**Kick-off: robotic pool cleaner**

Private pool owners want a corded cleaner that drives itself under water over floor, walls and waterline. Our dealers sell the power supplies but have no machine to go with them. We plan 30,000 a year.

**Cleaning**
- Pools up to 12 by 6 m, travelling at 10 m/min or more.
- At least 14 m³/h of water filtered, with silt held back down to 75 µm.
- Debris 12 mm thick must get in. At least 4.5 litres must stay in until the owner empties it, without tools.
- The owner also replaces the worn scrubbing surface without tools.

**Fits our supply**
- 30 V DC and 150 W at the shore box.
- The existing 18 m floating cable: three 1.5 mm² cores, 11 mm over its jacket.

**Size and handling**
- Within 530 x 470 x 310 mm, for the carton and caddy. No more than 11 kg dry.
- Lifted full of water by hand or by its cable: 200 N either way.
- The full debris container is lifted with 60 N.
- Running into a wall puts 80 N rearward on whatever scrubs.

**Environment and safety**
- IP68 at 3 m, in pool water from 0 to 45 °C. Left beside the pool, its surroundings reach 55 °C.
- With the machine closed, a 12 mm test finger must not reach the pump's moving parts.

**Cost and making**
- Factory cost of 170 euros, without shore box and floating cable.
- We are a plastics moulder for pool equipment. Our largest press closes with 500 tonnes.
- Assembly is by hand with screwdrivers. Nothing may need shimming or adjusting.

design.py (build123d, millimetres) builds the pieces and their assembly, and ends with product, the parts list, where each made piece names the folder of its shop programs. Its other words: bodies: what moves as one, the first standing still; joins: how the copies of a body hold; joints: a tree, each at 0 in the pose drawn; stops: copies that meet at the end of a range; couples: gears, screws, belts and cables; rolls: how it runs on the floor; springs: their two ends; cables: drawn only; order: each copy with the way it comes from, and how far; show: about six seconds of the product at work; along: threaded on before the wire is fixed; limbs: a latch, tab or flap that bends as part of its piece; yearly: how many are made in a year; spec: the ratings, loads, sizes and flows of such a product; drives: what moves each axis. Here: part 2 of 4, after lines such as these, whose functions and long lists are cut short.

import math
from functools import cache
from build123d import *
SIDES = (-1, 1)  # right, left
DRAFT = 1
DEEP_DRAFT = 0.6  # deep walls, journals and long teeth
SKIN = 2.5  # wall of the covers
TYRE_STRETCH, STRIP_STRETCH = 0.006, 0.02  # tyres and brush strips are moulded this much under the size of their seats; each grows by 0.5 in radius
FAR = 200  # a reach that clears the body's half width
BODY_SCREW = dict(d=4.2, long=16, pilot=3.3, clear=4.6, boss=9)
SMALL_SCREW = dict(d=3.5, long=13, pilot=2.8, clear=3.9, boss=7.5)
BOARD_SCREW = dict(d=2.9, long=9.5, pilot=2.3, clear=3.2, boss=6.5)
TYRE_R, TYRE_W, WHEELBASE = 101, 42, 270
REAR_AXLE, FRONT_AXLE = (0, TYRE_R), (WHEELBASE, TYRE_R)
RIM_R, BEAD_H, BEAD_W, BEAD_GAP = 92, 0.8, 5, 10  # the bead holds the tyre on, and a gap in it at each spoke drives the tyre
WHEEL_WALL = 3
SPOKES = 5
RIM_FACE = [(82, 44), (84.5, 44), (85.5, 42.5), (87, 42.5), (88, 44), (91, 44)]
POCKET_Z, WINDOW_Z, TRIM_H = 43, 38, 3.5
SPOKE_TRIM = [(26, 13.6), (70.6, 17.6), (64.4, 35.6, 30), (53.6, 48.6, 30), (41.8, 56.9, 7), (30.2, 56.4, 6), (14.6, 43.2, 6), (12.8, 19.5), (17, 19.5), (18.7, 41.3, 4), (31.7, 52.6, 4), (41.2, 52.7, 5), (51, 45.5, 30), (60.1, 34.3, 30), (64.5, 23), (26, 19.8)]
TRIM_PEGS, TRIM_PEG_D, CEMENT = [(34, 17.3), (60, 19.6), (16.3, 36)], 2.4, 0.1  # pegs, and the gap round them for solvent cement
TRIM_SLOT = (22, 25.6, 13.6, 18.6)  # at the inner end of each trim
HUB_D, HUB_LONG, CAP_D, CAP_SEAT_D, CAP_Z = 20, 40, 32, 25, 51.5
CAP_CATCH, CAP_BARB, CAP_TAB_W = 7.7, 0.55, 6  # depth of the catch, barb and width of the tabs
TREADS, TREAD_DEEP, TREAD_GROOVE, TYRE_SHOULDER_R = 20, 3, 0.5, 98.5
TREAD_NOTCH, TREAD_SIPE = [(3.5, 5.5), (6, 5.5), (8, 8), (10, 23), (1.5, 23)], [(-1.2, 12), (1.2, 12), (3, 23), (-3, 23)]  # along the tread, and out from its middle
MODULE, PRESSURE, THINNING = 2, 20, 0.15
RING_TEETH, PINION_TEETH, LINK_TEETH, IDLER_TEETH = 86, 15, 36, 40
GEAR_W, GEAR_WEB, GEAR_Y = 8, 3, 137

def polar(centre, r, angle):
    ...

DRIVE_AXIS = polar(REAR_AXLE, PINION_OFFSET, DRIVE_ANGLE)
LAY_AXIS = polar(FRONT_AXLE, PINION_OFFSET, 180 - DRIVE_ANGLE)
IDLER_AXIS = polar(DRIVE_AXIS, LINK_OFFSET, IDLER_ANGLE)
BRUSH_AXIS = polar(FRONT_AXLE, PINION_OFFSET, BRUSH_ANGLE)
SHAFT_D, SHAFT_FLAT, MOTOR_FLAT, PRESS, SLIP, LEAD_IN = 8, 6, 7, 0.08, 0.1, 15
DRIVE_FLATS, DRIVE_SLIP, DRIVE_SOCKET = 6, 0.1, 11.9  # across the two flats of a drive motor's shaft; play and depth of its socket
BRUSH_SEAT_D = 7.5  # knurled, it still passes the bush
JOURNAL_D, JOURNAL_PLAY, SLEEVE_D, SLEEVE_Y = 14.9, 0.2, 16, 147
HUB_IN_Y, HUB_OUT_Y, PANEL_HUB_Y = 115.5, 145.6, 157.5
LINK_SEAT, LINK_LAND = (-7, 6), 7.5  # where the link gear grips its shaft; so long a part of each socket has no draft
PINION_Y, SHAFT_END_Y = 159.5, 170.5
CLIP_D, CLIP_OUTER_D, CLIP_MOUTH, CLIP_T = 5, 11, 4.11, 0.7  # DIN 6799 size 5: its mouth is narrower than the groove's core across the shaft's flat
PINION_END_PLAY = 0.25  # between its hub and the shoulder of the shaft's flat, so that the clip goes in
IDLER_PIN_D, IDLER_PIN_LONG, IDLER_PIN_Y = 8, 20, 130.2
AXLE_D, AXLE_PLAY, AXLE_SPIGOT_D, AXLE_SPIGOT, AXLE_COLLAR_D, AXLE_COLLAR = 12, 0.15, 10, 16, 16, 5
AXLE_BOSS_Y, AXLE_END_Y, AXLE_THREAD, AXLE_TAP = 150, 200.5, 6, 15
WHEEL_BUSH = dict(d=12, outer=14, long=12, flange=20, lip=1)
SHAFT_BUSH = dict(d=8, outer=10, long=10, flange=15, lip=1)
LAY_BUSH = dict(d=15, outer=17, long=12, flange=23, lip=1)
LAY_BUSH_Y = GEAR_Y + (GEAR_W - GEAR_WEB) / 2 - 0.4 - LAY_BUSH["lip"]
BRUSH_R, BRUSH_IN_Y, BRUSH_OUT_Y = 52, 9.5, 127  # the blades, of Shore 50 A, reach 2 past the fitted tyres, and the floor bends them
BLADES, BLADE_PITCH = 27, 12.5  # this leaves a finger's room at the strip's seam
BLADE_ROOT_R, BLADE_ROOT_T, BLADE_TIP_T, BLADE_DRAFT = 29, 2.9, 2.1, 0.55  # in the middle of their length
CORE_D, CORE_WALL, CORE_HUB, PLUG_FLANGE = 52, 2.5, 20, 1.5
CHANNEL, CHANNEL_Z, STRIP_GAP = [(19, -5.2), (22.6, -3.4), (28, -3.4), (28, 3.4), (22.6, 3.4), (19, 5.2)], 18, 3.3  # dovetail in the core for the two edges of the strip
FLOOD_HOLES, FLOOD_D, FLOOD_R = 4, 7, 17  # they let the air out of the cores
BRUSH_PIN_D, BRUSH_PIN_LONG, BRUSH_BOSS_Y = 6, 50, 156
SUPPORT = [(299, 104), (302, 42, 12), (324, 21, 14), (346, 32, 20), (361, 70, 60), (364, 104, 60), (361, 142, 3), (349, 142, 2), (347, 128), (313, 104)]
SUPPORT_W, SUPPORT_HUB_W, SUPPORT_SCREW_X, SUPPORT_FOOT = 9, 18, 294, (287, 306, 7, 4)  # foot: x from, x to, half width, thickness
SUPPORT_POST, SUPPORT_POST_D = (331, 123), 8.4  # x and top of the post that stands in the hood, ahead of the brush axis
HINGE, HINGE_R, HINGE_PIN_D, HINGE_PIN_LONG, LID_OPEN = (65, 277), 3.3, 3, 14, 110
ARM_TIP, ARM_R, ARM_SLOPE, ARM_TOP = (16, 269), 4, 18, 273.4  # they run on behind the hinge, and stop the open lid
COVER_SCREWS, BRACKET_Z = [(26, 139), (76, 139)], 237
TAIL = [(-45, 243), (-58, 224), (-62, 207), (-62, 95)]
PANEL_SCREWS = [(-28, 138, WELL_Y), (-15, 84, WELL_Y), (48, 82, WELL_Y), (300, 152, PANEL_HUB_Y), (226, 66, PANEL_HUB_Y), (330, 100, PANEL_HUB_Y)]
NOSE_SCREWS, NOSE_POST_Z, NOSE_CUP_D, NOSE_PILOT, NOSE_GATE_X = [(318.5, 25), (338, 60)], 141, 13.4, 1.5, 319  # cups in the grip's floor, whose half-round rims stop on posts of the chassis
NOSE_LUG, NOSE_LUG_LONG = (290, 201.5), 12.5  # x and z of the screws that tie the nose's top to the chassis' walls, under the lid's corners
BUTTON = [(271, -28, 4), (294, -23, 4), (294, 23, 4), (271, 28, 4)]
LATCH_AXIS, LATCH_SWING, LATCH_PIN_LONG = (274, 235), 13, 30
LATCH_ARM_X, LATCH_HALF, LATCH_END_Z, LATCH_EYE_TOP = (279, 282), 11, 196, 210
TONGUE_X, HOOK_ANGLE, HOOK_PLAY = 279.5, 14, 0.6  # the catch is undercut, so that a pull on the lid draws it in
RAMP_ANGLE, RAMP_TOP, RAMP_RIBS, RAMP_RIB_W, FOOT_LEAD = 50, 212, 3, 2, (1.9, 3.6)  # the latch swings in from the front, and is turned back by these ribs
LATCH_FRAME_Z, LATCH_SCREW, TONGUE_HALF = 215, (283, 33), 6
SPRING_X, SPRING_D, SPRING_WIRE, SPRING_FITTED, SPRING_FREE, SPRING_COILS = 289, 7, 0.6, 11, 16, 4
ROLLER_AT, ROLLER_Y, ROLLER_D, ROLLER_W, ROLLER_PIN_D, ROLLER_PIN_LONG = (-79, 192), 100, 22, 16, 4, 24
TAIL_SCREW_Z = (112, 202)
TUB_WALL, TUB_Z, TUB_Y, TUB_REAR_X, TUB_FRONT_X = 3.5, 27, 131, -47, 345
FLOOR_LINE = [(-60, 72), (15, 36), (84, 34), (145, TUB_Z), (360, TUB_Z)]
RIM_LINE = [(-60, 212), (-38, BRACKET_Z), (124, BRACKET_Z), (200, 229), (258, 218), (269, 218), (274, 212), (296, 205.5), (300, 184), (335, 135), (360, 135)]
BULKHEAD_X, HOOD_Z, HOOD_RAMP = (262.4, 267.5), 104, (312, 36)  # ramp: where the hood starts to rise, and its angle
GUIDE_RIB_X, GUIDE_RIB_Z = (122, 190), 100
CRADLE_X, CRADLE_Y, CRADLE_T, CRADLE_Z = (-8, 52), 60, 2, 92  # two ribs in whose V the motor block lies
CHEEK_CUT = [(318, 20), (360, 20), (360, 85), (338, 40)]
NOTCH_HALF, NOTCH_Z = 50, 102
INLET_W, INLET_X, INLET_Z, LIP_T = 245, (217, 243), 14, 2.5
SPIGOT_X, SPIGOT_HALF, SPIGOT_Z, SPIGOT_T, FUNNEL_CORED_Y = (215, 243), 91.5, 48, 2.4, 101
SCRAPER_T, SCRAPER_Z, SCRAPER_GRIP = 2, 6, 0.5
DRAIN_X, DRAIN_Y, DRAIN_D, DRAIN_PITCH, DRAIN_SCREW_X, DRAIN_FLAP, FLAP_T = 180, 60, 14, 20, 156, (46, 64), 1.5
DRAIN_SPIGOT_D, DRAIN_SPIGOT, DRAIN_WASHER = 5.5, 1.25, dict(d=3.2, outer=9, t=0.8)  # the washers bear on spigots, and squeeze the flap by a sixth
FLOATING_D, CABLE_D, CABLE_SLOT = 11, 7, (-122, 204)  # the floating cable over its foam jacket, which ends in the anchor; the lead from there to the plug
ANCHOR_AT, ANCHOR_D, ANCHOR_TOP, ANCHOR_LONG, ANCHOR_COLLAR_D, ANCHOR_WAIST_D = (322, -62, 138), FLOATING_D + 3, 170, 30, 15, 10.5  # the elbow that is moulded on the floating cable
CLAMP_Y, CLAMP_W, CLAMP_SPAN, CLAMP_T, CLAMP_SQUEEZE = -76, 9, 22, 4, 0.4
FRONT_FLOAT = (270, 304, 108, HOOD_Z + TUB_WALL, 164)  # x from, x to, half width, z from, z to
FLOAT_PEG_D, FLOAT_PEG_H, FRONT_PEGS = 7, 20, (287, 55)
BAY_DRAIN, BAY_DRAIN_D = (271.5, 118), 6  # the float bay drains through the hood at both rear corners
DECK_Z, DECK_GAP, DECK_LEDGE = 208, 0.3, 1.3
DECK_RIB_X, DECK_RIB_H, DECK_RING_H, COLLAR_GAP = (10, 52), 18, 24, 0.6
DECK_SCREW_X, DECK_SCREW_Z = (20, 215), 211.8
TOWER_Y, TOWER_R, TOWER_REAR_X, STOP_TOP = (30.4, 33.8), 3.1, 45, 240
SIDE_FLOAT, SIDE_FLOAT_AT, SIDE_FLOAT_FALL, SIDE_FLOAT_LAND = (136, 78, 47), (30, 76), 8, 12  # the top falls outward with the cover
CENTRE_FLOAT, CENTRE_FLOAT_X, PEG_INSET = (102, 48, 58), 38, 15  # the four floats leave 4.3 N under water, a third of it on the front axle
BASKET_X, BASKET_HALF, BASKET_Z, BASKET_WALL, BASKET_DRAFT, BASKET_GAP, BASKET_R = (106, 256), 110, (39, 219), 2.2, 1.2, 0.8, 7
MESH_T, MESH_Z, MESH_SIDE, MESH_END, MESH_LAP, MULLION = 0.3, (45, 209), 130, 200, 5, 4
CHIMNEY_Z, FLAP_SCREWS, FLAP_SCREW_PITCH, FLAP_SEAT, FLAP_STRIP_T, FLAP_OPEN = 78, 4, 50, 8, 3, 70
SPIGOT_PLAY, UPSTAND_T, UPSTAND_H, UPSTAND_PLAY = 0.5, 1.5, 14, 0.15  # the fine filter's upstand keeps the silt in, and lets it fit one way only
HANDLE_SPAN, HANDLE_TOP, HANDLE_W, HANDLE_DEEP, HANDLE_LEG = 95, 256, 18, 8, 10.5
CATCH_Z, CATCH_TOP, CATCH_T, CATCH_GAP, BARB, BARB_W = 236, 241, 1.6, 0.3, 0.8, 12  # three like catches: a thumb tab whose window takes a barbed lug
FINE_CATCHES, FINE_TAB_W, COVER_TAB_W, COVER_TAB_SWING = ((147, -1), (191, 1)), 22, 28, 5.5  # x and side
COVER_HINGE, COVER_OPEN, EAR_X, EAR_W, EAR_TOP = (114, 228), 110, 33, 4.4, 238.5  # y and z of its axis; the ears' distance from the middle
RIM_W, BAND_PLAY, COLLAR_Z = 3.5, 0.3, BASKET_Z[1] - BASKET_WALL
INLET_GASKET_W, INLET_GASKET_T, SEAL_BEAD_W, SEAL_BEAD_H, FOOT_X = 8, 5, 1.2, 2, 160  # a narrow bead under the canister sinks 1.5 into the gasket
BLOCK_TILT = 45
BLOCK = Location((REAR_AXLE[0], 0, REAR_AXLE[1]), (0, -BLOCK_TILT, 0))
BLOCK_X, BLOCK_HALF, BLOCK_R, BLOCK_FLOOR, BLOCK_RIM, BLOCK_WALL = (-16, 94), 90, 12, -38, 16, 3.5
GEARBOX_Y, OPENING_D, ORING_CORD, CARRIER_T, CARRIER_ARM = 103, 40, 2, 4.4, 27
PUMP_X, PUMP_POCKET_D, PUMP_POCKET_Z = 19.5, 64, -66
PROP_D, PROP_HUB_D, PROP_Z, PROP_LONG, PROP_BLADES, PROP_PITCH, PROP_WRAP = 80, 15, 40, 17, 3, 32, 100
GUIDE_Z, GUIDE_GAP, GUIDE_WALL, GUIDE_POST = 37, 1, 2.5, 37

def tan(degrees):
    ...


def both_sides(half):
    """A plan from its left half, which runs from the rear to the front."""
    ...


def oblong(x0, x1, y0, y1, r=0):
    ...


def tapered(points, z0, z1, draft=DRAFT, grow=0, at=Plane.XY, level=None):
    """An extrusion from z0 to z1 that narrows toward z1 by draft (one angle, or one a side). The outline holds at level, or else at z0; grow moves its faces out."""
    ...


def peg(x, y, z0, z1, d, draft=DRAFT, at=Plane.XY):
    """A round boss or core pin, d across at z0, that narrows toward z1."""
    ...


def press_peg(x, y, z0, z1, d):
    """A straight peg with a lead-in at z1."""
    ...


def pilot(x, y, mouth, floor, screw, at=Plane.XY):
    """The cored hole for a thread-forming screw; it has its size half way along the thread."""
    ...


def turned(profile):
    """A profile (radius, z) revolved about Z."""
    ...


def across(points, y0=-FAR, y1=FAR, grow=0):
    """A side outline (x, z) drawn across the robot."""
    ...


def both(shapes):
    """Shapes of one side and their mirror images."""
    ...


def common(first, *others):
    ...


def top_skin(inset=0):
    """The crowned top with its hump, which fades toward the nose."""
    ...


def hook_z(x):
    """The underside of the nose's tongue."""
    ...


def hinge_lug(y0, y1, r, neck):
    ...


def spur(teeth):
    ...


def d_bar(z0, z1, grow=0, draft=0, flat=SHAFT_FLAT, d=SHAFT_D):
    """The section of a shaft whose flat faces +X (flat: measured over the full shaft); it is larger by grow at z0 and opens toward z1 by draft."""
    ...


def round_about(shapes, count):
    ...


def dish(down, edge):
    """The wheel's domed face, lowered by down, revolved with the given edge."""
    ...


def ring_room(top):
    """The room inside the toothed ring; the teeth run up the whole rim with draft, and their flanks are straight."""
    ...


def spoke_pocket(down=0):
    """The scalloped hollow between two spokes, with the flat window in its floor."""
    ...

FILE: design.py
def cap_slots():
    """The windows in which the hub cap's tabs catch."""
    return round_about([tapered(oblong(CAP_SEAT_D / 2 - 1.2, CAP_SEAT_D / 2 + 4, -CAP_TAB_W / 2 - 0.5, CAP_TAB_W / 2 + 0.5), CAP_Z - CAP_CATCH, HUB_LONG - 4, -3)], 2)


def tyre_bead(r, play=0):
    """The bead on a seat of that radius, in one length for each spoke."""
    middle, half, gap = TYRE_W / 2, BEAD_W / 2 + play, math.degrees((BEAD_GAP / 2 - play) / RIM_R)
    with BuildPart() as bead:
        with BuildSketch(Plane.XZ.rotated((0, 0, gap))):
            Polygon((r - 0.5, middle - half), (r + BEAD_H, middle), (r - 0.5, middle + half), align=None)
        revolve(axis=Axis.Z, revolution_arc=360 / SPOKES - 2 * gap)
    return round_about([bead.part], SPOKES)


def make_wheel():
    middle, lean, under = TYRE_W / 2, TYRE_W / 2 * tan(0.8), RIM_FACE[2][1] - WHEEL_WALL
    seat, cup, long = WHEEL_BUSH["outer"] / 2, CAP_SEAT_D / 2, WHEEL_BUSH["long"] - WHEEL_BUSH["lip"]
    barrel = [(RIM_R - lean, RIM_FACE[-1][1] - 1), (RIM_R, middle), (RIM_R - lean, 0.6), (RIM_R - 0.8, 0)]
    with BuildPart() as room:
        add(dish(WHEEL_WALL, [(RIM_FACE[0][0], under - 1), (RIM_FACE[0][0], -2)]))
        add(round_about(spoke_pocket(WHEEL_WALL), SPOKES), mode=Mode.SUBTRACT)
    with BuildPart() as wheel:
        add([dish(0, RIM_FACE + barrel), *tyre_bead(RIM_R)])
        add([*round_about(spoke_pocket(), SPOKES), room.part], mode=Mode.SUBTRACT)
        add(turned([(0, 0), (HUB_D / 2 - 0.4, 0), (HUB_D / 2, HUB_LONG - 2.6), (cup + 2.3, HUB_LONG - 2.6), (cup + 2.5, CAP_Z - 1), (0, CAP_Z - 1)]))
        bore = turned([(0, 0), (seat + 0.4, 0), (seat, 0.4), (seat, long), (seat - 0.3, long + 1), (seat - 0.5, middle), (seat - 0.3, HUB_LONG - long - 1), (seat, HUB_LONG - long), (seat, HUB_LONG - 0.4), (seat + 0.4, HUB_LONG), (cup - 0.15, HUB_LONG), (cup, CAP_Z), (0, CAP_Z)])
        add([bore, *cap_slots(), *round_about([peg(x, y, POCKET_Z + 0.5, WINDOW_Z - 5, TRIM_PEG_D + 2 * CEMENT, 0) for x, y in TRIM_PEGS], SPOKES)], mode=Mode.SUBTRACT)
        add(round_about([tapered(oblong(*TRIM_SLOT), POCKET_Z - WHEEL_WALL / 2, z, -3) for z in (WINDOW_Z - 2, POCKET_Z + 4)], SPOKES), mode=Mode.SUBTRACT)
        add(ring_room(under) - peg(0, 0, -2, under + 1, 2 * RIM_FACE[0][0] - 2, 0), mode=Mode.SUBTRACT)  # the toothed ring
    return wheel.part


def make_spoke_trim():
    with BuildPart() as trim:
        add(tapered(SPOKE_TRIM, 0, TRIM_H, 14))
        add([press_peg(x, y, 0, -WHEEL_WALL, TRIM_PEG_D) for x, y in TRIM_PEGS])
    return trim.part


def hub_cap(face):
    """Two sprung tabs hold it; their sloped backs let it be prised off."""
    plug, catch, half = CAP_SEAT_D / 2 - 0.15, -CAP_CATCH, CAP_TAB_W / 2
    brim = [(CAP_D / 2 - 2, 1.8), (CAP_D / 2 - 0.8, 1.6), (CAP_D / 2, 0.7), (CAP_D / 2, 0)]
    tab = [(plug - 1.3, -1), (plug - 1.15, catch - 2.6), (plug - 0.4, catch - 2.6), (plug + CAP_BARB, catch - 0.9), (plug + CAP_BARB, catch - 0.5), (plug - 0.1, catch), (plug - 0.1, -1)]
    with BuildPart() as cap:
        add(turned([*face, *brim, (plug, 0), (plug - 0.1, -6.5), (plug - 0.5, -7), (plug - 1.3, -7), (plug - 1.5, -1), (plug - 4, -1), (plug - 5.5, face[0][1] - 2), (0, face[0][1] - 2)]))
        add(round_about([tapered(oblong(plug - 3.5, CAP_D, -half - 1.5, half + 1.5), -1, -8, -DRAFT)], 2), mode=Mode.SUBTRACT)
        add(common(turned(tab), tapered(oblong(-CAP_D, CAP_D, -half, half), 0, catch - 3)))
    return cap.part


def make_rear_hub_cap():
    return hub_cap([(0, 1.4), (10.5, 1.4), (11.5, 0.8), (12.7, 0.8)])


def make_front_hub_cap():
    return hub_cap([(0, -1), (6.5, -1), (9, 1.6), (10.5, 1.6), (11.5, 0.8), (12.7, 0.8)])


def make_tyre():
    middle, bore, floor = TYRE_W / 2, RIM_R * (1 - TYRE_STRETCH), TYRE_R - TREAD_GROOVE
    with BuildPart() as tyre:
        with BuildSketch(Plane.XZ):
            with BuildLine():
                ThreePointArc((TYRE_SHOULDER_R, 1), (TYRE_R, middle), (TYRE_SHOULDER_R, TYRE_W - 1))
                Polyline((TYRE_SHOULDER_R, TYRE_W - 1), (TYRE_SHOULDER_R - 1.5, TYRE_W), (bore, TYRE_W), (bore, 0), (TYRE_SHOULDER_R - 1.5, 0), (TYRE_SHOULDER_R, 1))
            make_face()
        revolve(axis=Axis.Z)
        add([turned([(floor, middle + s * 1.8), (TYRE_R + 1, middle + s * 1.2), (TYRE_R + 1, middle + s * 4.6), (floor, middle + s * 3.4)]) for s in SIDES], mode=Mode.SUBTRACT)  # grooves beside the centre rib
        bed, notches = Plane((TYRE_R - TREAD_DEEP + 0.3, 0, middle), x_dir=(0, 1, 0), z_dir=(1, 0, 0.11)), []
        for shape, turn in ((TREAD_NOTCH, 0), ([(-a, b) for a, b in TREAD_NOTCH[::-1]], 0), (TREAD_SIPE, 180 / TREADS)):
            notch = tapered(shape, 0, 4, 0, at=bed).rotate(Axis.Z, turn)
            notches += [notch, notch.mirror(Plane.XY.offset(middle))]
        add([*round_about(notches, TREADS), *tyre_bead(bore, 0.4)], mode=Mode.SUBTRACT)
    return tyre.part


def gear_blank(teeth, hub_r):
    """A spur gear with rim, hub and a web in the middle."""
    rim, low = MODULE * teeth / 2 - 1.25 * MODULE - 2.6, (GEAR_W - GEAR_WEB) / 2
    with BuildPart() as gear:
        add(spur(teeth))
        add([turned([(hub_r, z), (rim, z), (rim - 0.2, web), (hub_r + 0.1, web)]) for z, web in ((0, low), (GEAR_W, GEAR_W - low))], mode=Mode.SUBTRACT)
    return gear.part


def make_link_gear():
    """On the drive shaft its socket rides on the motor's shaft; on the lay shaft its journal runs in a bush."""
    inner, outer, (floor, mouth), web = HUB_IN_Y - GEAR_Y, HUB_OUT_Y - GEAR_Y, LINK_SEAT, (GEAR_W - GEAR_WEB) / 2
    r, half, land = JOURNAL_D / 2, (DRIVE_FLATS + DRIVE_SLIP) / 2, inner + DRIVE_SOCKET - LINK_LAND
    with BuildPart() as gear:
        add(gear_blank(LINK_TEETH, r - 1))
        add(turned([(0, inner), (r - 0.8, inner), (r - 0.33, inner + 0.5), (r, web), (r, GEAR_W / 2), (r - 0.1, outer), (0, outer)]))
        add([d_bar(floor, floor + LINK_LAND, -PRESS), d_bar(floor + LINK_LAND, outer, -PRESS, DEEP_DRAFT), d_bar(mouth, outer, 0.05, LEAD_IN)], mode=Mode.SUBTRACT)
        for z0, z1, lean in ((land, land + LINK_LAND, 0), (land, inner, -DEEP_DRAFT), (inner + 0.7, inner, -30)):
            add(peg(0, 0, z0, z1, SHAFT_D + DRIVE_SLIP, lean) & tapered(oblong(-half, half, -SHAFT_D, SHAFT_D), z0, z1, lean), mode=Mode.SUBTRACT)
    return gear.part


def make_idler_gear():
    with BuildPart() as gear:
        add(gear_blank(IDLER_TEETH, IDLER_PIN_D / 2 + 3))
        add(peg(0, 0, 0, GEAR_W, IDLER_PIN_D + JOURNAL_PLAY, 0), mode=Mode.SUBTRACT)
    return gear.part


def make_pinion():
    with BuildPart() as pinion:
        add(gear_blank(PINION_TEETH, SHAFT_D / 2 + 2.6))
        add(peg(0, 0, 0, PANEL_HUB_Y + 0.4 + PINION_END_PLAY - PINION_Y, SHAFT_D + 5.2, 2))
        add([d_bar(0.5, GEAR_W, SLIP), d_bar(0.5, -2, SLIP, LEAD_IN)], mode=Mode.SUBTRACT)
    return pinion.part


CLIP_Z = PINION_Y + GEAR_W - SHAFT_END_Y  # the shafts' origin is their outer end
LAY_SHAFT_LONG, BRUSH_SHAFT_LONG, SHAFT_CHAMFER = SHAFT_END_Y - GEAR_Y - LINK_SEAT[0], SHAFT_END_Y - BRUSH_OUT_Y + CORE_HUB - 2.5, 0.5
PINION_FLAT = (PANEL_HUB_Y + 0.4 - SHAFT_END_Y, 0)
LAY_SHAFT_FLATS = [(-LAY_SHAFT_LONG, HUB_OUT_Y - SHAFT_END_Y), PINION_FLAT]
BRUSH_SHAFT_FLATS = [(-BRUSH_SHAFT_LONG, BRUSH_OUT_Y - SHAFT_END_Y), PINION_FLAT]
LAY_SEAT, BRUSH_SEAT = (SHAFT_D, LINK_SEAT[1] - LINK_SEAT[0]), (BRUSH_SEAT_D, BRUSH_SHAFT_LONG + BRUSH_OUT_Y - SHAFT_END_Y)  # diameter and length of the knurled inner end


def flatted_shaft(long, flats, seat):
    r, c, end = SHAFT_D / 2, SHAFT_CHAMFER, seat[0] / 2
    step = [(end, seat[1] - long), (r, seat[1] - long + r - end)] if end < r else []
    with BuildPart() as shaft:
        with BuildSketch(Plane.XZ):
            Polygon((0, -long), (end - c, -long), (end, c - long), *step, (r, CLIP_Z), (CLIP_D / 2, CLIP_Z), (CLIP_D / 2, CLIP_Z + CLIP_T + 0.05), (r, CLIP_Z + CLIP_T + 0.05), (r, -c), (r - c, 0), (0, 0), align=None)
        revolve(axis=Axis.Z)
        for z0, z1 in flats:
            with Locations((SHAFT_FLAT, 0, (z0 + z1) / 2)):
                Box(SHAFT_D, SHAFT_D, z1 - z0, mode=Mode.SUBTRACT)
    return shaft.part


def make_pinion_shaft():
    return flatted_shaft(LAY_SHAFT_LONG, LAY_SHAFT_FLATS, LAY_SEAT)


def make_brush_shaft():
    return flatted_shaft(BRUSH_SHAFT_LONG, BRUSH_SHAFT_FLATS, BRUSH_SEAT)


AXLE_LONG = AXLE_END_Y - AXLE_BOSS_Y  # from the collar's seat to the outer end


def axle_profile():
    journal, spigot, collar, c = (AXLE_D - AXLE_PLAY) / 2, (AXLE_SPIGOT_D + PRESS) / 2, AXLE_COLLAR_D / 2, SHAFT_CHAMFER
    return [(0, -AXLE_SPIGOT), (spigot - c, -AXLE_SPIGOT), (spigot, c - AXLE_SPIGOT), (spigot, -0.2), (spigot + 0.2, 0), (collar - 0.4, 0), (collar, 0.4), (collar, AXLE_COLLAR - 0.4), (collar - 0.4, AXLE_COLLAR),
            (journal + 0.2, AXLE_COLLAR), (journal, AXLE_COLLAR + 0.2), (journal, AXLE_LONG - c), (journal - c, AXLE_LONG), (0, AXLE_LONG)]


def make_axle():
    """Its knurled spigot is pressed into the chassis."""
    with BuildPart() as axle:
        with BuildSketch(Plane.XZ):
            Polygon(*axle_profile(), align=None)
        revolve(axis=Axis.Z)
        with Locations((0, 0, AXLE_LONG)):
            Hole(AXLE_THREAD / 2, AXLE_TAP)
            CounterSinkHole((AXLE_THREAD - 1) / 2, AXLE_THREAD / 2 + 0.3, AXLE_TAP + 3, 90)
    return axle.part


# ---------------------------------------------------------------- brushes; the origin is their inner end

BRUSH_LONG = BRUSH_OUT_Y - BRUSH_IN_Y


def channel(grow=0):
    return tapered(CHANNEL, CHANNEL_Z - grow, BRUSH_LONG, -BLADE_DRAFT, grow, level=CHANNEL_Z)


def strip_gap(grow=0):
    return tapered(oblong(CHANNEL[0][0] - 3, BLADE_ROOT_R + 2, -STRIP_GAP / 2, STRIP_GAP / 2), 0, BRUSH_LONG, BLADE_DRAFT, grow)


def flood_holes(z0, z1):
    return round_about([peg(*polar((0, 0), FLOOD_R, 180 / FLOOD_HOLES), z0, z1, FLOOD_D, 0)], FLOOD_HOLES)


def make_brush():
    """A strip that is wrapped round the core; its two edges hook into the core's channel, and the owner peels them out to change it."""
    blade, middle = [(BLADE_ROOT_R - 2, -BLADE_ROOT_T / 2), (BRUSH_R, -BLADE_TIP_T / 2), (BRUSH_R, BLADE_TIP_T / 2), (BLADE_ROOT_R - 2, BLADE_ROOT_T / 2)], BRUSH_LONG / 2
    with BuildPart() as brush:
        add(peg(0, 0, middle, BRUSH_LONG, 2 * BLADE_ROOT_R, BLADE_DRAFT))
        add([tapered(blade, middle, BRUSH_LONG, BLADE_DRAFT).rotate(Axis.Z, 180 + (k - (BLADES - 1) / 2) * BLADE_PITCH) for k in range(BLADES)])
        mirror(about=Plane.XY.offset(middle))
        add([peg(0, 0, 0, BRUSH_LONG, CORE_D * (1 - STRIP_STRETCH), DEEP_DRAFT) - channel(-0.1), strip_gap()], mode=Mode.SUBTRACT)
    return brush.part


def make_brush_core():
    with BuildPart() as core:
        add(peg(0, 0, 0, BRUSH_LONG, CORE_D, DEEP_DRAFT))
        add([peg(0, 0, 0, BRUSH_LONG - CORE_WALL, CORE_D - 2 * CORE_WALL, DEEP_DRAFT) - channel(2), peg(0, 0, -1, PLUG_FLANGE, CORE_D + 6, 0), channel(), *flood_holes(BRUSH_LONG - CORE_WALL, BRUSH_LONG)], mode=Mode.SUBTRACT)
        add(peg(0, 0, BRUSH_LONG - 1, BRUSH_LONG - CORE_HUB, SHAFT_D + 6))
        seat = BRUSH_LONG - CORE_HUB / 2
        bore = [d_bar(seat - 2.8, seat + 2.8, -PRESS, d=BRUSH_SEAT_D), *(d_bar(seat + s * 2.8, seat + s * CORE_HUB / 2, -PRESS, 0.7, d=BRUSH_SEAT_D) for s in SIDES)]
        add([*bore, peg(0, 0, BRUSH_LONG, BRUSH_LONG - 0.8, BRUSH_SEAT_D + 1.2, 45)], mode=Mode.SUBTRACT)
    return core.part


def make_brush_plug():
    """Its flange is shut in between the core and the support."""
    r, bore = CORE_D / 2 - CORE_WALL + PRESS / 2, BRUSH_PIN_D / 2 + 0.15
    flange = [(CORE_D / 2 - 0.7, 0), (CORE_D / 2 - 0.75, PLUG_FLANGE), (r - PLUG_FLANGE * tan(DEEP_DRAFT), PLUG_FLANGE)]
    with BuildPart() as stopper:
        add(turned([(bore + 0.6, 0), *flange, (r - 13.5 * tan(DEEP_DRAFT), 13.5), (r - 0.7, 14), (r - 2.2, 14), (r - 2.4, CORE_WALL), (bore + 2.7, CORE_WALL), (bore + 2.5, 14), (bore + 0.1, 14), (bore, 7), (bore + 0.1, 0.5)]))
        add(flood_holes(0, CORE_WALL), mode=Mode.SUBTRACT)
    return stopper.part


def make_brush_support():
    """Drawn in the side plane: X forward, Y up."""
    with BuildPart() as support:
        add([tapered(SUPPORT, 0, s * SUPPORT_W / 2, 2) for s in SIDES])
        add([tapered(SUPPORT, s * SUPPORT_W / 2, s * SKIN / 2, 2, -2.5) for s in SIDES], mode=Mode.SUBTRACT)
        add([peg(*BRUSH_AXIS, 0, s * SUPPORT_HUB_W / 2, BRUSH_PIN_D + 7, 2) for s in SIDES])
        x0, x1, half, thick = SUPPORT_FOOT
        x, top = SUPPORT_POST
        add([*(tapered(oblong(x0, x1, HOOD_Z - thick, HOOD_Z), 0, s * half, DEEP_DRAFT) for s in SIDES), peg(x, 0, -top, BODY_SCREW["long"] + 1 - top, SUPPORT_POST_D, 0, Plane.XZ)])
        add([peg(*BRUSH_AXIS, s * SUPPORT_HUB_W / 2, s * (SUPPORT_HUB_W / 2 - 2), BRUSH_PIN_D + 0.8, 15) for s in SIDES], mode=Mode.SUBTRACT)
        add([peg(*BRUSH_AXIS, -SUPPORT_HUB_W / 2, SUPPORT_HUB_W / 2, BRUSH_PIN_D - PRESS, 0), peg(SUPPORT_SCREW_X, 0, -HOOD_Z, thick - HOOD_Z, BODY_SCREW["clear"], 0, Plane.XZ),
             pilot(x, 0, -top, BODY_SCREW["long"] - 1.5 - top, BODY_SCREW, Plane.XZ)], mode=Mode.SUBTRACT)
    return support.part


# ---------------------------------------------------------------- chassis and what it carries

CARRIER_SCREWS = [(DRIVE_AXIS[0] + s * CARRIER_ARM, DRIVE_AXIS[1]) for s in SIDES]
DECK_SCREWS = [(x, DECK_SCREW_Z) for x in DECK_SCREW_X]
CLAMP_SCREWS = [(ANCHOR_AT[0] + s * CLAMP_SPAN / 2, CLAMP_Y) for s in SIDES]
HOOD_POSTS = [*((x, s * y, NOSE_POST_Z) for s in SIDES for x, y in NOSE_SCREWS), *((x, y, ANCHOR_AT[2]) for x, y in CLAMP_SCREWS)]


def wall_y(z):
    """The outer face of the chassis' side wall."""
    return TUB_Y + (z - TUB_Z) * tan(DEEP_DRAFT)


def tub(x0, x1, inset, z0, r=0):
    plan = [(x0, inset - TUB_Y, r), (x1, inset - TUB_Y), (x1, TUB_Y - inset), (x0, TUB_Y - inset, r)]
    return tapered(plan, z0, 250, -DEEP_DRAFT, level=TUB_Z)


def chassis_side(inset=0):
    """The side outline from the floor up past the rim."""
    return across([*FLOOR_LINE, (FLOOR_LINE[-1][0], 260), (FLOOR_LINE[0][0], 260)], grow=-inset)


def under_hood(lift=0):
    x, angle = HOOD_RAMP
    return across([(240, 0), (380, 0), (380, HOOD_Z + (380 - x) * tan(angle)), (x, HOOD_Z), (240, HOOD_Z)], grow=lift)


def over_rim(lift=0):
    return across([*RIM_LINE, (RIM_LINE[-1][0], 300), (RIM_LINE[0][0], 300)], grow=-lift)


def over_funnel(lift=0):
    """All that lies over the slope from the left end of the inlet's mouth up to the spigot."""
    start, end = SPIGOT_HALF - 1, INLET_W / 2 + 1
    return tapered([(start, TUB_Z + lift), (end, INLET_Z + 1 + lift), (end, TUB_Z + TUB_WALL + lift), (start, TUB_Z + TUB_WALL + lift)], INLET_X[0] - 1, INLET_X[1] + 1, 0, at=Plane.YZ)

def make_chassis():
    side, floor, hood = Plane.XZ, TUB_Z + TUB_WALL, HOOD_Z + TUB_WALL
    wall, rim = lambda z: wall_y(z) - TUB_WALL / 2, TUB_WALL - DECK_LEDGE
    with BuildPart() as chassis:
        add(common(tub(TUB_REAR_X, TUB_FRONT_X, 0, 20, 8), chassis_side()))
        add([over_rim(), across(CHEEK_CUT), common(tub(TUB_REAR_X + TUB_WALL, BULKHEAD_X[0], TUB_WALL, 20, 8 - TUB_WALL), chassis_side(TUB_WALL)),
             tapered(oblong(BULKHEAD_X[1], 370, TUB_WALL - wall_y(hood), wall_y(hood) - TUB_WALL), HOOD_Z, 250, -DEEP_DRAFT, level=hood) - under_hood(TUB_WALL),  # float bay
             common(tapered(oblong(BULKHEAD_X[1] - 1.2, 370, TUB_WALL - TUB_Y - 0.5, TUB_Y + 0.5 - TUB_WALL), 160, 10, -DEEP_DRAFT, level=HOOD_Z), under_hood()),  # brush hood
             tub(TUB_REAR_X + rim, BULKHEAD_X[0], rim, DECK_Z, 8 - rim),  # ledge for the deck
             tapered([(-NOTCH_HALF, NOTCH_Z, 5), (NOTCH_HALF, NOTCH_Z, 5), (NOTCH_HALF + 1.6, 250), (-NOTCH_HALF - 1.6, 250)], -60, -40, 0, at=Plane.YZ)], mode=Mode.SUBTRACT)  # notch for the jet
        # inlet: lips under the floor, a slot for the scraper, and the spigot that enters the canister
        mouth, slot = oblong(*INLET_X, -INLET_W / 2, INLET_W / 2, 1), INLET_X[0] - LIP_T
        spigot = oblong(*SPIGOT_X, -SPIGOT_HALF, SPIGOT_HALF, 4)
        inner = [tapered(mouth, TUB_Z + 1, INLET_Z, DRAFT, LIP_T) - tapered(mouth, TUB_Z + 2, INLET_Z - 1, -DRAFT, level=TUB_Z),
                 tapered(oblong(slot - SCRAPER_T - LIP_T, slot + 1, -INLET_W / 2 - 1.8, INLET_W / 2 + 1.8), TUB_Z + 1, INLET_Z), tapered(spigot, floor - 1, SPIGOT_Z, level=BASKET_Z[0])]
        ramp = tapered([(BASKET_HALF, GUIDE_RIB_Z - 16), (BASKET_HALF + 10, GUIDE_RIB_Z + 1), (BASKET_HALF, GUIDE_RIB_Z + 1)], *BASKET_X, 0, at=Plane.YZ)
        inner += both([tapered(oblong(x - 0.8, x + 0.8, BASKET_HALF + 1.2, TUB_Y - 2), floor - 1, GUIDE_RIB_Z, (1.2, DEEP_DRAFT, 0, DEEP_DRAFT), level=GUIDE_RIB_Z) - ramp for x in GUIDE_RIB_X])  # guide the canister
        inner += both([over_funnel(), common(tapered(oblong(*CRADLE_X, CRADLE_Y - CRADLE_T / 2, CRADLE_Y + CRADLE_T / 2), CRADLE_Z, TUB_Z, -DEEP_DRAFT), chassis_side(1)) - BLOCK * block_shell(BLOCK_WALL + 0.03, BLOCK_RIM + 40)])
        x, y, z = ANCHOR_AT
        posts = [peg(x, y, top, hood - 1, BODY_SCREW["boss"] + 0.2, -DRAFT) for x, y, top in HOOD_POSTS] + [peg(SUPPORT_POST[0], 0, SUPPORT_POST[1] + TUB_WALL, hood - 1, SUPPORT_POST_D + 6, -DRAFT)]
        posts.append(tapered(oblong(CLAMP_SCREWS[0][0], CLAMP_SCREWS[1][0], CLAMP_Y - 1.2, CLAMP_Y + 1.2), z, hood - 1, -DEEP_DRAFT) - peg(x, z, 0, FAR, ANCHOR_WAIST_D - CLAMP_SQUEEZE, 0, side))  # saddle for the cable's anchor
        inner += [post - under_hood(TUB_WALL / 2) for post in posts]
        inner += both([peg(*FRONT_PEGS, hood - 1, hood + FLOAT_PEG_H, FLOAT_PEG_D + 0.8, DEEP_DRAFT)]
                      + [peg(DRAIN_SCREW_X, DRAIN_Y + k * DRAIN_PITCH, z0, z1, d) for k in SIDES
                         for z0, z1, d in ((floor - 1, BASKET_Z[0] - FINE - 1, BOARD_SCREW["boss"]), (TUB_Z + 1, TUB_Z - DRAIN_SPIGOT, DRAIN_SPIGOT_D))])
        inner.append(peg(SUPPORT_SCREW_X, 0, hood - 1, HOOD_Z + BODY_SCREW["long"], BODY_SCREW["boss"]))
        outer = [peg(x, z, wall(z), y - SKIN, BODY_SCREW["boss"] + 0.6, DRAFT, side) for x, z, y in PANEL_SCREWS]
        outer += [peg(x, z, wall(z), AXLE_BOSS_Y, AXLE_SPIGOT_D + 7, DRAFT, side) for x, z in (REAR_AXLE, FRONT_AXLE)]
        outer += [tapered([(x + a, z + b) for a, b in rib], wall(z), AXLE_BOSS_Y - 4, leans, at=side) for x, z in (REAR_AXLE, FRONT_AXLE)
                  for rib, leans in (([(-1.2, -20), (1.2, -20), (1.2, 20), (-1.2, 20)], (35, DRAFT, 35, DRAFT)), ([(-20, -1.2), (20, -1.2), (20, 1.2), (-20, 1.2)], (DRAFT, 35, DRAFT, 35)))]
        outer += [peg(*LAY_AXIS, wall(LAY_AXIS[1]), LAY_BUSH_Y, LAY_BUSH["outer"] + 6.5, DRAFT, side), peg(*IDLER_AXIS, wall(IDLER_AXIS[1]), GEAR_Y - 0.4, IDLER_PIN_D + 7, DRAFT, side)]
        outer += [peg(*BRUSH_AXIS, wall(BRUSH_AXIS[1]) + 0.5, BRUSH_BOSS_Y, SHAFT_BUSH["outer"] + 6.5, DRAFT, side)]
        outer += [tapered(oblong(x - 6, x + 6, BRACKET_Z - TUB_WALL, BRACKET_Z), wall(BRACKET_Z), y + 5, (DRAFT, DRAFT, 0, DRAFT), at=side) for x, y in COVER_SCREWS]
        outer += [peg(-ROLLER_Y, z, TUB_REAR_X + 0.5, TAIL[-1][0] + SKIN, BODY_SCREW["boss"], DRAFT, Plane.YZ) for z in TAIL_SCREW_Z]
        add(inner + both(outer))
        holes = [pilot(x, z, y - SKIN, wall(z) + 1, BODY_SCREW, side) for x, z, y in PANEL_SCREWS]
        holes += [turned([(0, -AXLE_SPIGOT - 1), (AXLE_SPIGOT_D / 2, -AXLE_SPIGOT - 1), (AXLE_SPIGOT_D / 2, -0.5), (AXLE_SPIGOT_D / 2 + 0.5, 0), (0, 0)]).moved(Location((x, -AXLE_BOSS_Y, z), (90, 0, 0))) for x, z in (REAR_AXLE, FRONT_AXLE)]
        holes += [peg(*DRIVE_AXIS, GEAR_Y, TUB_Y - 5, JOURNAL_D + 1.4, DEEP_DRAFT, side), peg(*LAY_AXIS, LAY_BUSH_Y, TUB_Y - 5, LAY_BUSH["outer"], 0, side), peg(*LAY_AXIS, LAY_BUSH_Y, LAY_BUSH_Y - 0.5, LAY_BUSH["outer"] + 0.8, 45, side)]
        holes += [peg(*IDLER_AXIS, GEAR_Y, IDLER_PIN_Y, IDLER_PIN_D - PRESS, 0, side), peg(*IDLER_AXIS, GEAR_Y - 0.4, GEAR_Y - 0.9, IDLER_PIN_D + 0.7, 45, side)]
        seat = BRUSH_BOSS_Y - SHAFT_BUSH["long"] + SHAFT_BUSH["lip"]
        holes += [peg(*BRUSH_AXIS, BRUSH_BOSS_Y, seat, SHAFT_BUSH["outer"], 0, side), peg(*BRUSH_AXIS, seat, TUB_Y - 5, SHAFT_BUSH["outer"] - 0.3, DEEP_DRAFT, side)]
        holes += [peg(x, z, TUB_Y - 5, TUB_Y + 4, SMALL_SCREW["clear"], 0, side) for x, z in (*CARRIER_SCREWS, *DECK_SCREWS, NOSE_LUG)]
        holes += [pilot(-ROLLER_Y, z, TAIL[-1][0] + SKIN, TUB_REAR_X + 5, BODY_SCREW, Plane.YZ) for z in TAIL_SCREW_Z]
        holes += [peg(x, y, BRACKET_Z - 4, BRACKET_Z + 1, SMALL_SCREW["clear"], 0) for x, y in COVER_SCREWS]
        holes.append(tapered(oblong(*INLET_X, FUNNEL_CORED_Y, INLET_W / 2 - 0.5, 1), floor + 0.5, INLET_Z, DRAFT) & over_funnel(LIP_T))
        holes += [peg(*FRONT_PEGS, HOOD_Z, hood + FLOAT_PEG_H - 2, FLOAT_PEG_D - 3, DEEP_DRAFT), peg(*BAY_DRAIN, HOOD_Z, hood, BAY_DRAIN_D, 0)]
        holes += [peg(DRAIN_X, DRAIN_Y + k * DRAIN_PITCH, TUB_Z, floor, DRAIN_D, 0) for k in (-1, 0, 1)] + [pilot(DRAIN_SCREW_X, DRAIN_Y + k * DRAIN_PITCH, TUB_Z - DRAIN_SPIGOT, BASKET_Z[0], BOARD_SCREW) for k in SIDES]
        x, top = SUPPORT_POST
        centre = [pilot(SUPPORT_SCREW_X, 0, HOOD_Z, HOOD_Z + BODY_SCREW["long"] - 2, BODY_SCREW), peg(x, 0, top, HOOD_Z, SUPPORT_POST_D + 0.2, -2), peg(x, 0, top, top + TUB_WALL, BODY_SCREW["clear"], 0)]
        centre += [pilot(x, y, top, top + 1.5 - BODY_SCREW["long"], BODY_SCREW) for x, y, top in HOOD_POSTS] + [peg(x, y, HOOD_Z, top - 1 - BODY_SCREW["long"], 5) for x, y, top in HOOD_POSTS if x < ANCHOR_AT[0]]
        centre += [tapered(spigot, TUB_Z, SPIGOT_Z + 1, DRAFT, -SPIGOT_T, level=BASKET_Z[0])]
        (y, z), r = CABLE_SLOT, CABLE_D / 2 + 0.5
        centre.append(tapered([(y - r, z - r, 3), (y + r, z - r, 3), (y + r + 0.5, 225), (y - r - 0.5, 225)], BULKHEAD_X[0], BULKHEAD_X[1] + 1, 0, at=Plane.YZ))  # the supply lead is laid in from above
        centre.append(tapered(oblong(slot - SCRAPER_T + SCRAPER_GRIP, slot, 1.1 - INLET_W / 2, INLET_W / 2 - 1.1, 0.5), TUB_Z, INLET_Z - 1, -0.5))
        add(both(holes) + centre, mode=Mode.SUBTRACT)
    return chassis.part


def lid_stop():
    """Where the tips of the open lid's arms touch."""
    arm = (Vector(ARM_TIP) - Vector(HINGE)).rotate(Axis.Z, LID_OPEN)
    return HINGE[0] + arm.X + ARM_R, HINGE[1] + arm.Y


def make_deck():
    (x, z), (stop_x, stop_z), top, swell = HINGE, lid_stop(), DECK_Z + SKIN, (DECK_Z - TUB_Z) * tan(DEEP_DRAFT)
    wall, inset, boss = wall_y(DECK_Z) - TUB_WALL + DECK_LEDGE, TUB_WALL - DECK_LEDGE + DECK_GAP, SMALL_SCREW["boss"] / 2 + 0.15
    rear, tail, hole, duct = TUB_REAR_X - swell + inset, TAIL[-1][0] + SKIN + 1.2, FINE + COLLAR_GAP, PROP_D / 2 + GUIDE_GAP + GUIDE_WALL
    plan = both_sides([(tail, NOTCH_HALF + 0.8), (rear, NOTCH_HALF + 0.8), (rear, wall - DECK_GAP, 8 + swell - inset), (BULKHEAD_X[0] + swell - DECK_GAP, wall - DECK_GAP)])
    floats = [(CENTRE_FLOAT_X, 0, CENTRE_FLOAT), *((SIDE_FLOAT_AT[0], s * SIDE_FLOAT_AT[1], SIDE_FLOAT) for s in SIDES)]
    pegs = [(middle + along, y) for middle, y, size in floats for along in float_pegs(size)]
    with BuildPart() as deck:
        add(tapered(plan, DECK_Z, top))
        add([tapered(BASKET_PLAN, top - 1, COLLAR_Z, DRAFT, hole + BASKET_WALL, level=COLLAR_Z), tapered(BASKET_PLAN, DECK_Z + 1, DECK_Z - DECK_RING_H, DEEP_DRAFT, hole + 4)])  # collar, and the ring that stiffens it
        add([tapered(BASKET_PLAN, BASKET_Z[1] + 1, DECK_Z - 1, DRAFT, hole, level=BASKET_Z[1]), tapered(BASKET_PLAN, DECK_Z, DECK_Z - DECK_RING_H - 1, -DEEP_DRAFT, hole + 1.8)], mode=Mode.SUBTRACT)
        add([tapered(oblong(at - 1.2, at + 1.2, DECK_LEDGE + 0.6 - wall, wall - DECK_LEDGE - 0.6), DECK_Z + 1, DECK_Z - DECK_RIB_H) for at in DECK_RIB_X])
        neck = [(TOWER_REAR_X, top - 1), (stop_x + 4.2, top - 1), (stop_x + 3.4, STOP_TOP + 1), (x + TOWER_R + 0.1, z - 3), (x + TOWER_R - 0.03, z), (x - TOWER_R + 0.03, z)]
        tower = common(hinge_lug(TOWER_Y[0] - 2, TOWER_Y[1] + 2, TOWER_R, neck), tapered(oblong(0, 120, *TOWER_Y), top - 1, 285, DEEP_DRAFT, level=z))
        bosses = [tapered(oblong(at - boss, at + boss, BASKET_HALF + hole + 1.7, wall - 0.01), DECK_Z, DECK_SCREW_Z + boss, (DRAFT, DRAFT, 0, DRAFT)) for at in DECK_SCREW_X]
        add([*both([tower, *bosses]), *(peg(*at, top - 1, top + FLOAT_PEG_H, FLOAT_PEG_D + 0.8, DEEP_DRAFT) for at in pegs)])
        add(tapered(oblong(stop_x, stop_x + SKIN, -TOWER_Y[0] - 1, TOWER_Y[0] + 1), top - 1, STOP_TOP, DEEP_DRAFT, level=stop_z))  # the open lid's stop
        holes = both([pilot(*at, wall, wall - 12, SMALL_SCREW, Plane.XZ) for at in DECK_SCREWS]) + [peg(*at, DECK_Z, top + FLOAT_PEG_H - 2, FLOAT_PEG_D - 3, DEEP_DRAFT) for at in pegs]
        add([*holes, peg(x, z, -40, 40, HINGE_PIN_D + 0.25, 0, Plane.XZ)], mode=Mode.SUBTRACT)
        with BuildSketch(Plane.XY.offset(DECK_Z)):  # the slanted duct passes through
            with Locations((PUMP_X / math.cos(math.radians(BLOCK_TILT)) - (DECK_Z - REAR_AXLE[1]) * tan(BLOCK_TILT), 0)):
                Ellipse(duct / math.cos(math.radians(BLOCK_TILT)), duct)
        extrude(amount=SKIN, mode=Mode.SUBTRACT)
    return deck.part


def make_cable_clamp():
    """It squeezes the waist of the cable's anchor into the chassis' saddle."""
    waist, end = (ANCHOR_WAIST_D - CLAMP_SQUEEZE) / 2, (CLAMP_SPAN + CLAMP_W) / 2
    with BuildPart() as clamp:
        with BuildSketch(Plane.XZ):
            Rectangle(2 * end, CLAMP_T, align=(Align.CENTER, Align.MIN))
            Trapezoid(CLAMP_SPAN - CLAMP_W + 1.4, waist + 3, 80, align=(Align.CENTER, Align.MIN))
            Circle(waist, mode=Mode.SUBTRACT)
        extrude(amount=CLAMP_W / 2, both=True)
        add(tapered(oblong(-end + 0.1, end - 0.1, 0.1 - CLAMP_W / 2, CLAMP_W / 2 - 0.1, 3), 0, waist + 4), mode=Mode.INTERSECT)
        with GridLocations(CLAMP_SPAN, 0, 2, 1):
            Cylinder(BODY_SCREW["clear"] / 2, 4 * CLAMP_T, mode=Mode.SUBTRACT)
    return clamp.part


def make_scraper():
    with BuildPart() as scraper:
        with BuildSketch():
            RectangleRounded(INLET_W - 1.8, TUB_Z - SCRAPER_Z, 1)
        extrude(amount=SCRAPER_T)
    return scraper.part


def make_drain_flap():
    """Suction holds it shut; the water inside pushes it open when the robot is lifted; the origin lies between its screws."""
    with BuildPart() as flap:
        with BuildSketch():
            with Locations((DRAIN_FLAP[0] / 2 - 7, 0)):
                RectangleRounded(*DRAIN_FLAP, 4)
            with GridLocations(0, 2 * DRAIN_PITCH, 1, 2):
                Circle(DRAIN_SPIGOT_D / 2 + 0.1, mode=Mode.SUBTRACT)
        extrude(amount=FLAP_T)
    return flap.part


def make_front_float():
    x0, x1, half, z0, z1 = FRONT_FLOAT
    with BuildPart() as foam:
        add(tapered(oblong(x0, x1, -half, half, 5), z0, z1, 2))
        add(both([peg(*FRONT_PEGS, z0, z0 + FLOAT_PEG_H + 2, FLOAT_PEG_D)]) + [tapered(oblong(x0 - 1, x1 + 1, -6, 6), z0, z0 + 14, 2)], mode=Mode.SUBTRACT)
    return foam.part


def float_pegs(size):
    return [s * (size[0] / 2 - PEG_INSET) for s in SIDES]


def deck_float(size, fall=0):
    long, wide, high = size
    with BuildPart() as foam:
        add(tapered(oblong(-long / 2, long / 2, -wide / 2, wide / 2, 6), 0, high, 2))
        add([peg(x, 0, 0, FLOAT_PEG_H + 2, FLOAT_PEG_D) for x in float_pegs(size)], mode=Mode.SUBTRACT)
        if fall:
            split(bisect_by=Plane((0, SIDE_FLOAT_LAND - wide / 2, high), z_dir=(0, fall, wide - SIDE_FLOAT_LAND)), keep=Keep.BOTTOM)
    return foam.part


def make_side_float():
    return deck_float(SIDE_FLOAT, SIDE_FLOAT_FALL)


def make_centre_float():
    return deck_float(CENTRE_FLOAT)


# ---------------------------------------------------------------- latch


def make_latch():
    x, z = LATCH_AXIS
    (rear, front), seat = LATCH_ARM_X, LATCH_FRAME_Z + SKIN + SPRING_FITTED
    with BuildPart() as latch:
        add(common(tapered(BUTTON, 220, 255, 0), top_skin(-0.6)) - top_skin(SKIN - 0.6))
        parts = [tapered(oblong(rear + 0.3, front - 0.3, -LATCH_HALF, LATCH_HALF), LATCH_END_Z, 245, -DEEP_DRAFT), peg(SPRING_X, 0, seat, 240, SPRING_D + 0.6, -DRAFT)]
        parts += both([common(across([(x - 2.6, z - 2), (x - 1, z - 3.3), (rear + 1, z - 6), (rear + 1, 246), (x - 2.8, 246)]), tapered(oblong(x - 5, front, LATCH_HALF - 3, LATCH_HALF - 0.3), z - 7, 247, -DEEP_DRAFT))])
        add([common(p, top_skin(0.7)) for p in parts])
        add(peg(SPRING_X, 0, seat, seat - 3, SPRING_D - 2 * SPRING_WIRE - 0.4))
        wide, high = FOOT_LEAD
        lead = across([(front - wide, LATCH_END_Z), (front - wide, LATCH_END_Z - 1), (front, LATCH_END_Z - 1), (front, LATCH_END_Z + high)], -20, 20)
        eye = [*((at, hook_z(at) - HOOK_PLAY) for at in (rear - 1, front + 1)), (front + 1, LATCH_EYE_TOP), (rear - 1, LATCH_EYE_TOP)]
        add([lead, across(eye, -TONGUE_HALF - 1, TONGUE_HALF + 1), peg(x, z, -20, 20, HINGE_PIN_D + 0.25, 0, Plane.XZ), peg(SPRING_X, 0, seat - 3, seat + 2, 2.4, 0)], mode=Mode.SUBTRACT)
    return latch.part


def make_latch_frame():
    x, z = LATCH_AXIS
    top, gap, drop = LATCH_FRAME_Z + SKIN, LATCH_HALF + 0.7, z - LATCH_FRAME_Z
    stop = x + (LATCH_ARM_X[0] + 0.04 - x) / math.cos(math.radians(LATCH_SWING)) - drop * tan(LATCH_SWING)
    with BuildPart() as frame:
        with BuildSketch(Plane.XY.offset(LATCH_FRAME_Z)):
            with Locations((LATCH_SCREW[0] - 1, 0)):
                RectangleRounded(26, 2 * LATCH_SCREW[1] + 12, 4)
                with Locations((1, LATCH_SCREW[1]), (1, -LATCH_SCREW[1])):
                    Circle(SMALL_SCREW["clear"] / 2, mode=Mode.SUBTRACT)
            Polygon(*(p[:2] for p in oblong(stop, LATCH_ARM_X[1] - 0.05, -gap, gap)), align=None, mode=Mode.SUBTRACT)  # its ends stop the latch
        extrude(amount=SKIN)
        add(both([tapered(oblong(x - 4, x + 8, gap + 0.1, gap + 3.2), top, z + 3, (DRAFT, 15, DRAFT, DRAFT))]))
        add(peg(SPRING_X, 0, top, top + 2.5, SPRING_D - 2 * SPRING_WIRE - 0.4))
        add([peg(x, z, -20, 20, HINGE_PIN_D - PRESS, 0, Plane.XZ), peg(SPRING_X, 0, LATCH_FRAME_Z, top + 1, 2.4, 0)], mode=Mode.SUBTRACT)
    return frame.part


def make_latch_spring():
    return turned([p[:2] for p in oblong(SPRING_D / 2 - SPRING_WIRE, SPRING_D / 2, 0, SPRING_FITTED)])


# ---------------------------------------------------------------- filter canister

FINE = BASKET_WALL + BASKET_GAP  # how much larger the fine filter is
BASKET_PLAN = oblong(*BASKET_X, -BASKET_HALF, BASKET_HALF, BASKET_R)
CHIMNEY = oblong(*SPIGOT_X, -SPIGOT_HALF, SPIGOT_HALF, 4)
CHIMNEY_IN = SPIGOT_PLAY + UPSTAND_T + UPSTAND_PLAY  # how much wider than the spigot the chimney is inside
FLAP_X = SPIGOT_X[1] + CHIMNEY_IN + 1.5 - FLAP_SEAT / 2  # line of the flap's screws
BASKET_MIDDLE, RIM_Y, COVER_Y, COVER_Z = sum(BASKET_X) / 2, BASKET_HALF + FINE + RIM_W, BASKET_HALF + FINE, BASKET_Z[1] + BASKET_WALL
EARS = [BASKET_MIDDLE + s * (EAR_X + EAR_W / 2) for s in SIDES]
KNUCKLE_W = HINGE_PIN_LONG - EAR_W - 0.3
KNUCKLES = [BASKET_MIDDLE + s * (EAR_X + EAR_W + 0.3 + KNUCKLE_W / 2) for s in SIDES]
HANDLE_SCREWS = [BASKET_MIDDLE + s * HANDLE_SPAN / 2 for s in SIDES]
FLAP_SCREW_Y = [(k - (FLAP_SCREWS - 1) / 2) * FLAP_SCREW_PITCH for k in range(FLAP_SCREWS)]


def basket_body(grow, top=BASKET_Z[1]):
    return tapered(BASKET_PLAN, top, BASKET_Z[0] - grow, BASKET_DRAFT, grow, level=BASKET_Z[1])


def mesh_planes(grow):
    """The inner faces of a basket's walls at the middle of their mesh, facing out: right, left, rear, front."""
    z = sum(MESH_Z) / 2
    off = (grow - BASKET_WALL) / math.cos(math.radians(BASKET_DRAFT)) - (BASKET_Z[1] - z) * tan(BASKET_DRAFT)
    ways = [((0, s), BASKET_HALF + off) for s in SIDES] + [((s, 0), (BASKET_X[1] - BASKET_X[0]) / 2 + off) for s in SIDES]
    return [Plane((BASKET_MIDDLE + a * out, b * out, z), x_dir=(-b, a, 0), z_dir=(a, b, -tan(BASKET_DRAFT))) for (a, b), out in ways]


def mesh(width):
    with BuildPart() as cloth:
        with BuildSketch():
            RectangleRounded(width, MESH_Z[1] - MESH_Z[0], 2)
        extrude(amount=MESH_T)
    return cloth.part


def make_side_mesh():
    return mesh(MESH_SIDE)


def make_end_mesh():
    return mesh(MESH_END)


def meshes(grow):
    return [plane * cloth for plane, cloth in zip(mesh_planes(grow), [make_side_mesh()] * 2 + [make_end_mesh()] * 2)]


def basket_frame(grow):
    high, windows = (MESH_Z[1] - MESH_Z[0]) / 2 - MESH_LAP, []
    for plane, width, count in zip(mesh_planes(grow), (MESH_SIDE, MESH_SIDE, MESH_END, MESH_END), (2, 2, 3, 3)):
        pitch = (width - 2 * MESH_LAP + MULLION) / count
        for k in range(count):
            x = (k - (count - 1) / 2) * pitch
            windows.append(tapered(oblong(x - (pitch - MULLION) / 2, x + (pitch - MULLION) / 2, -high, high, 3), 0.1, BASKET_WALL + 1, -4, at=plane))
    with BuildPart() as frame:
        add(basket_body(grow))
        add([basket_body(grow - BASKET_WALL, BASKET_Z[1] + 1), *windows, *meshes(grow)], mode=Mode.SUBTRACT)
    return frame.part


def upright(profile, x, wide, side=1):
    """A profile (y, z) of the left side, wide at its foot and drafted upward."""
    low, top = min(p[1] for p in profile), max(p[1] for p in profile)
    plate = common(tapered(profile, x - wide, x + wide, 0, at=Plane.YZ), tapered(oblong(x - wide / 2, x + wide / 2, 0, FAR), low, top + 1, DEEP_DRAFT))
    return plate if side > 0 else plate.mirror(Plane.XZ)


def thumb_tab(x, side, edge, foot, wide):
    """It rises just outside edge from a rim whose underside is at foot; pushed outward, it lets the barb out of its window."""
    y, root = edge + CATCH_GAP, foot + BASKET_WALL
    lean = (CATCH_TOP - root) * tan(DEEP_DRAFT)
    tab = upright([(edge - 1, foot), (y + CATCH_T, foot), (y + CATCH_T, root), (y + CATCH_T - lean, CATCH_TOP), (y + lean, CATCH_TOP), (y, root), (edge - 1, root)], x, wide, side)
    return tab - across(oblong(x - BARB_W / 2 - 0.6, x + BARB_W / 2 + 0.6, CATCH_Z - 4.5, CATCH_Z + 0.15))


def barbed_lug(x, side, edge, foot):
    lean = (CATCH_Z - foot) * tan(DEEP_DRAFT)
    tip = edge + CATCH_GAP + lean + BARB
    return upright([(edge - BASKET_WALL - lean, foot), (edge, foot), (edge - lean, CATCH_Z - 3.8), (tip, CATCH_Z - 0.8), (tip, CATCH_Z), (edge - BASKET_WALL, CATCH_Z)], x, BARB_W, side)


def make_fine_filter():
    (low, top), bottom, bead = BASKET_Z, BASKET_Z[0] - FINE, SPIGOT_PLAY + INLET_GASKET_W / 2
    with BuildPart() as basket:
        add(basket_frame(FINE))
        add(tapered(BASKET_PLAN, top, COLLAR_Z, BASKET_DRAFT, FINE + RIM_W) - basket_body(FINE - BASKET_WALL, top + 1))  # the rim that the canister hangs by
        add([thumb_tab(x, side, RIM_Y, COLLAR_Z, FINE_TAB_W) for x, side in FINE_CATCHES])
        add(tapered(CHIMNEY, bottom + 1, bottom + UPSTAND_H, DRAFT, SPIGOT_PLAY + UPSTAND_T, level=low))
        add(tapered(CHIMNEY, bottom, bottom - SEAL_BEAD_H, 3, bead + SEAL_BEAD_W / 2) - tapered(CHIMNEY, bottom, bottom - SEAL_BEAD_H, -3, bead - SEAL_BEAD_W / 2))
        add(peg(FOOT_X, 0, bottom, bottom - SEAL_BEAD_H, 7, 10))  # it stands level on the bead and this foot
        add([tapered(CHIMNEY, bottom, bottom + UPSTAND_H, DRAFT, SPIGOT_PLAY, level=low), tapered(CHIMNEY, bottom, bottom + 1.2, 45, SPIGOT_PLAY + 0.3)], mode=Mode.SUBTRACT)
    return basket.part


def hinge_ear(x):
    """Its sloped back stops the open cover."""
    (y, z), lean = COVER_HINGE, COVER_OPEN - 90
    back = lambda level: (y + (level - z) * tan(lean) - (z - COVER_Z - BASKET_WALL) / math.cos(math.radians(lean)), level)
    return upright([(y - 3.5, BASKET_Z[1]), (y + 4, BASKET_Z[1]), (y + 3.8, z + 2), (y + 2.3, EAR_TOP), back(EAR_TOP), back(z + 4.4)], x, EAR_W)


def make_main_filter():
    (low, top), lid = BASKET_Z, CHIMNEY_Z - BASKET_WALL
    with BuildPart() as basket:
        add(basket_frame(0))
        collar = tapered(BASKET_PLAN, COVER_Z, top, BASKET_DRAFT, FINE + RIM_W) + tapered(BASKET_PLAN, top, MESH_Z[1] + 1, BASKET_DRAFT, BASKET_GAP - BAND_PLAY)
        add(collar - basket_body(-BASKET_WALL, top + 3))  # the rim, and the band that centres the fine filter
        add([*(barbed_lug(x, side, RIM_Y, COVER_Z) for x, side in FINE_CATCHES), thumb_tab(BASKET_MIDDLE, -1, COVER_Y, top, COVER_TAB_W), *map(hinge_ear, EARS)])
        add(tapered(CHIMNEY, low + 1, CHIMNEY_Z, DRAFT, CHIMNEY_IN + BASKET_WALL, level=low))
        mouth = tapered(oblong(SPIGOT_X[0] - 1, FLAP_X - FLAP_SEAT / 2, -1 - SPIGOT_HALF, SPIGOT_HALF + 1, 5), lid - 1, CHIMNEY_Z + 1, 0)
        add([tapered(CHIMNEY, low - 1, lid, DRAFT, CHIMNEY_IN, level=low), tapered(CHIMNEY, low, low + 1.5, 30, CHIMNEY_IN + 0.4), mouth], mode=Mode.SUBTRACT)
        floor = CHIMNEY_Z + FLAP_T + FLAP_STRIP_T - SMALL_SCREW["long"] - 0.5
        add([peg(FLAP_X, y, lid + 1, floor - 1.5, SMALL_SCREW["boss"]) for y in FLAP_SCREW_Y])  # they hang under the ledge that carries the flap
        add([*(pilot(FLAP_X, y, CHIMNEY_Z, floor, SMALL_SCREW) for y in FLAP_SCREW_Y), *(peg(*COVER_HINGE, x - EAR_W, x + EAR_W, HINGE_PIN_D + 0.25, 0, Plane.YZ) for x in EARS)], mode=Mode.SUBTRACT)
    return basket.part
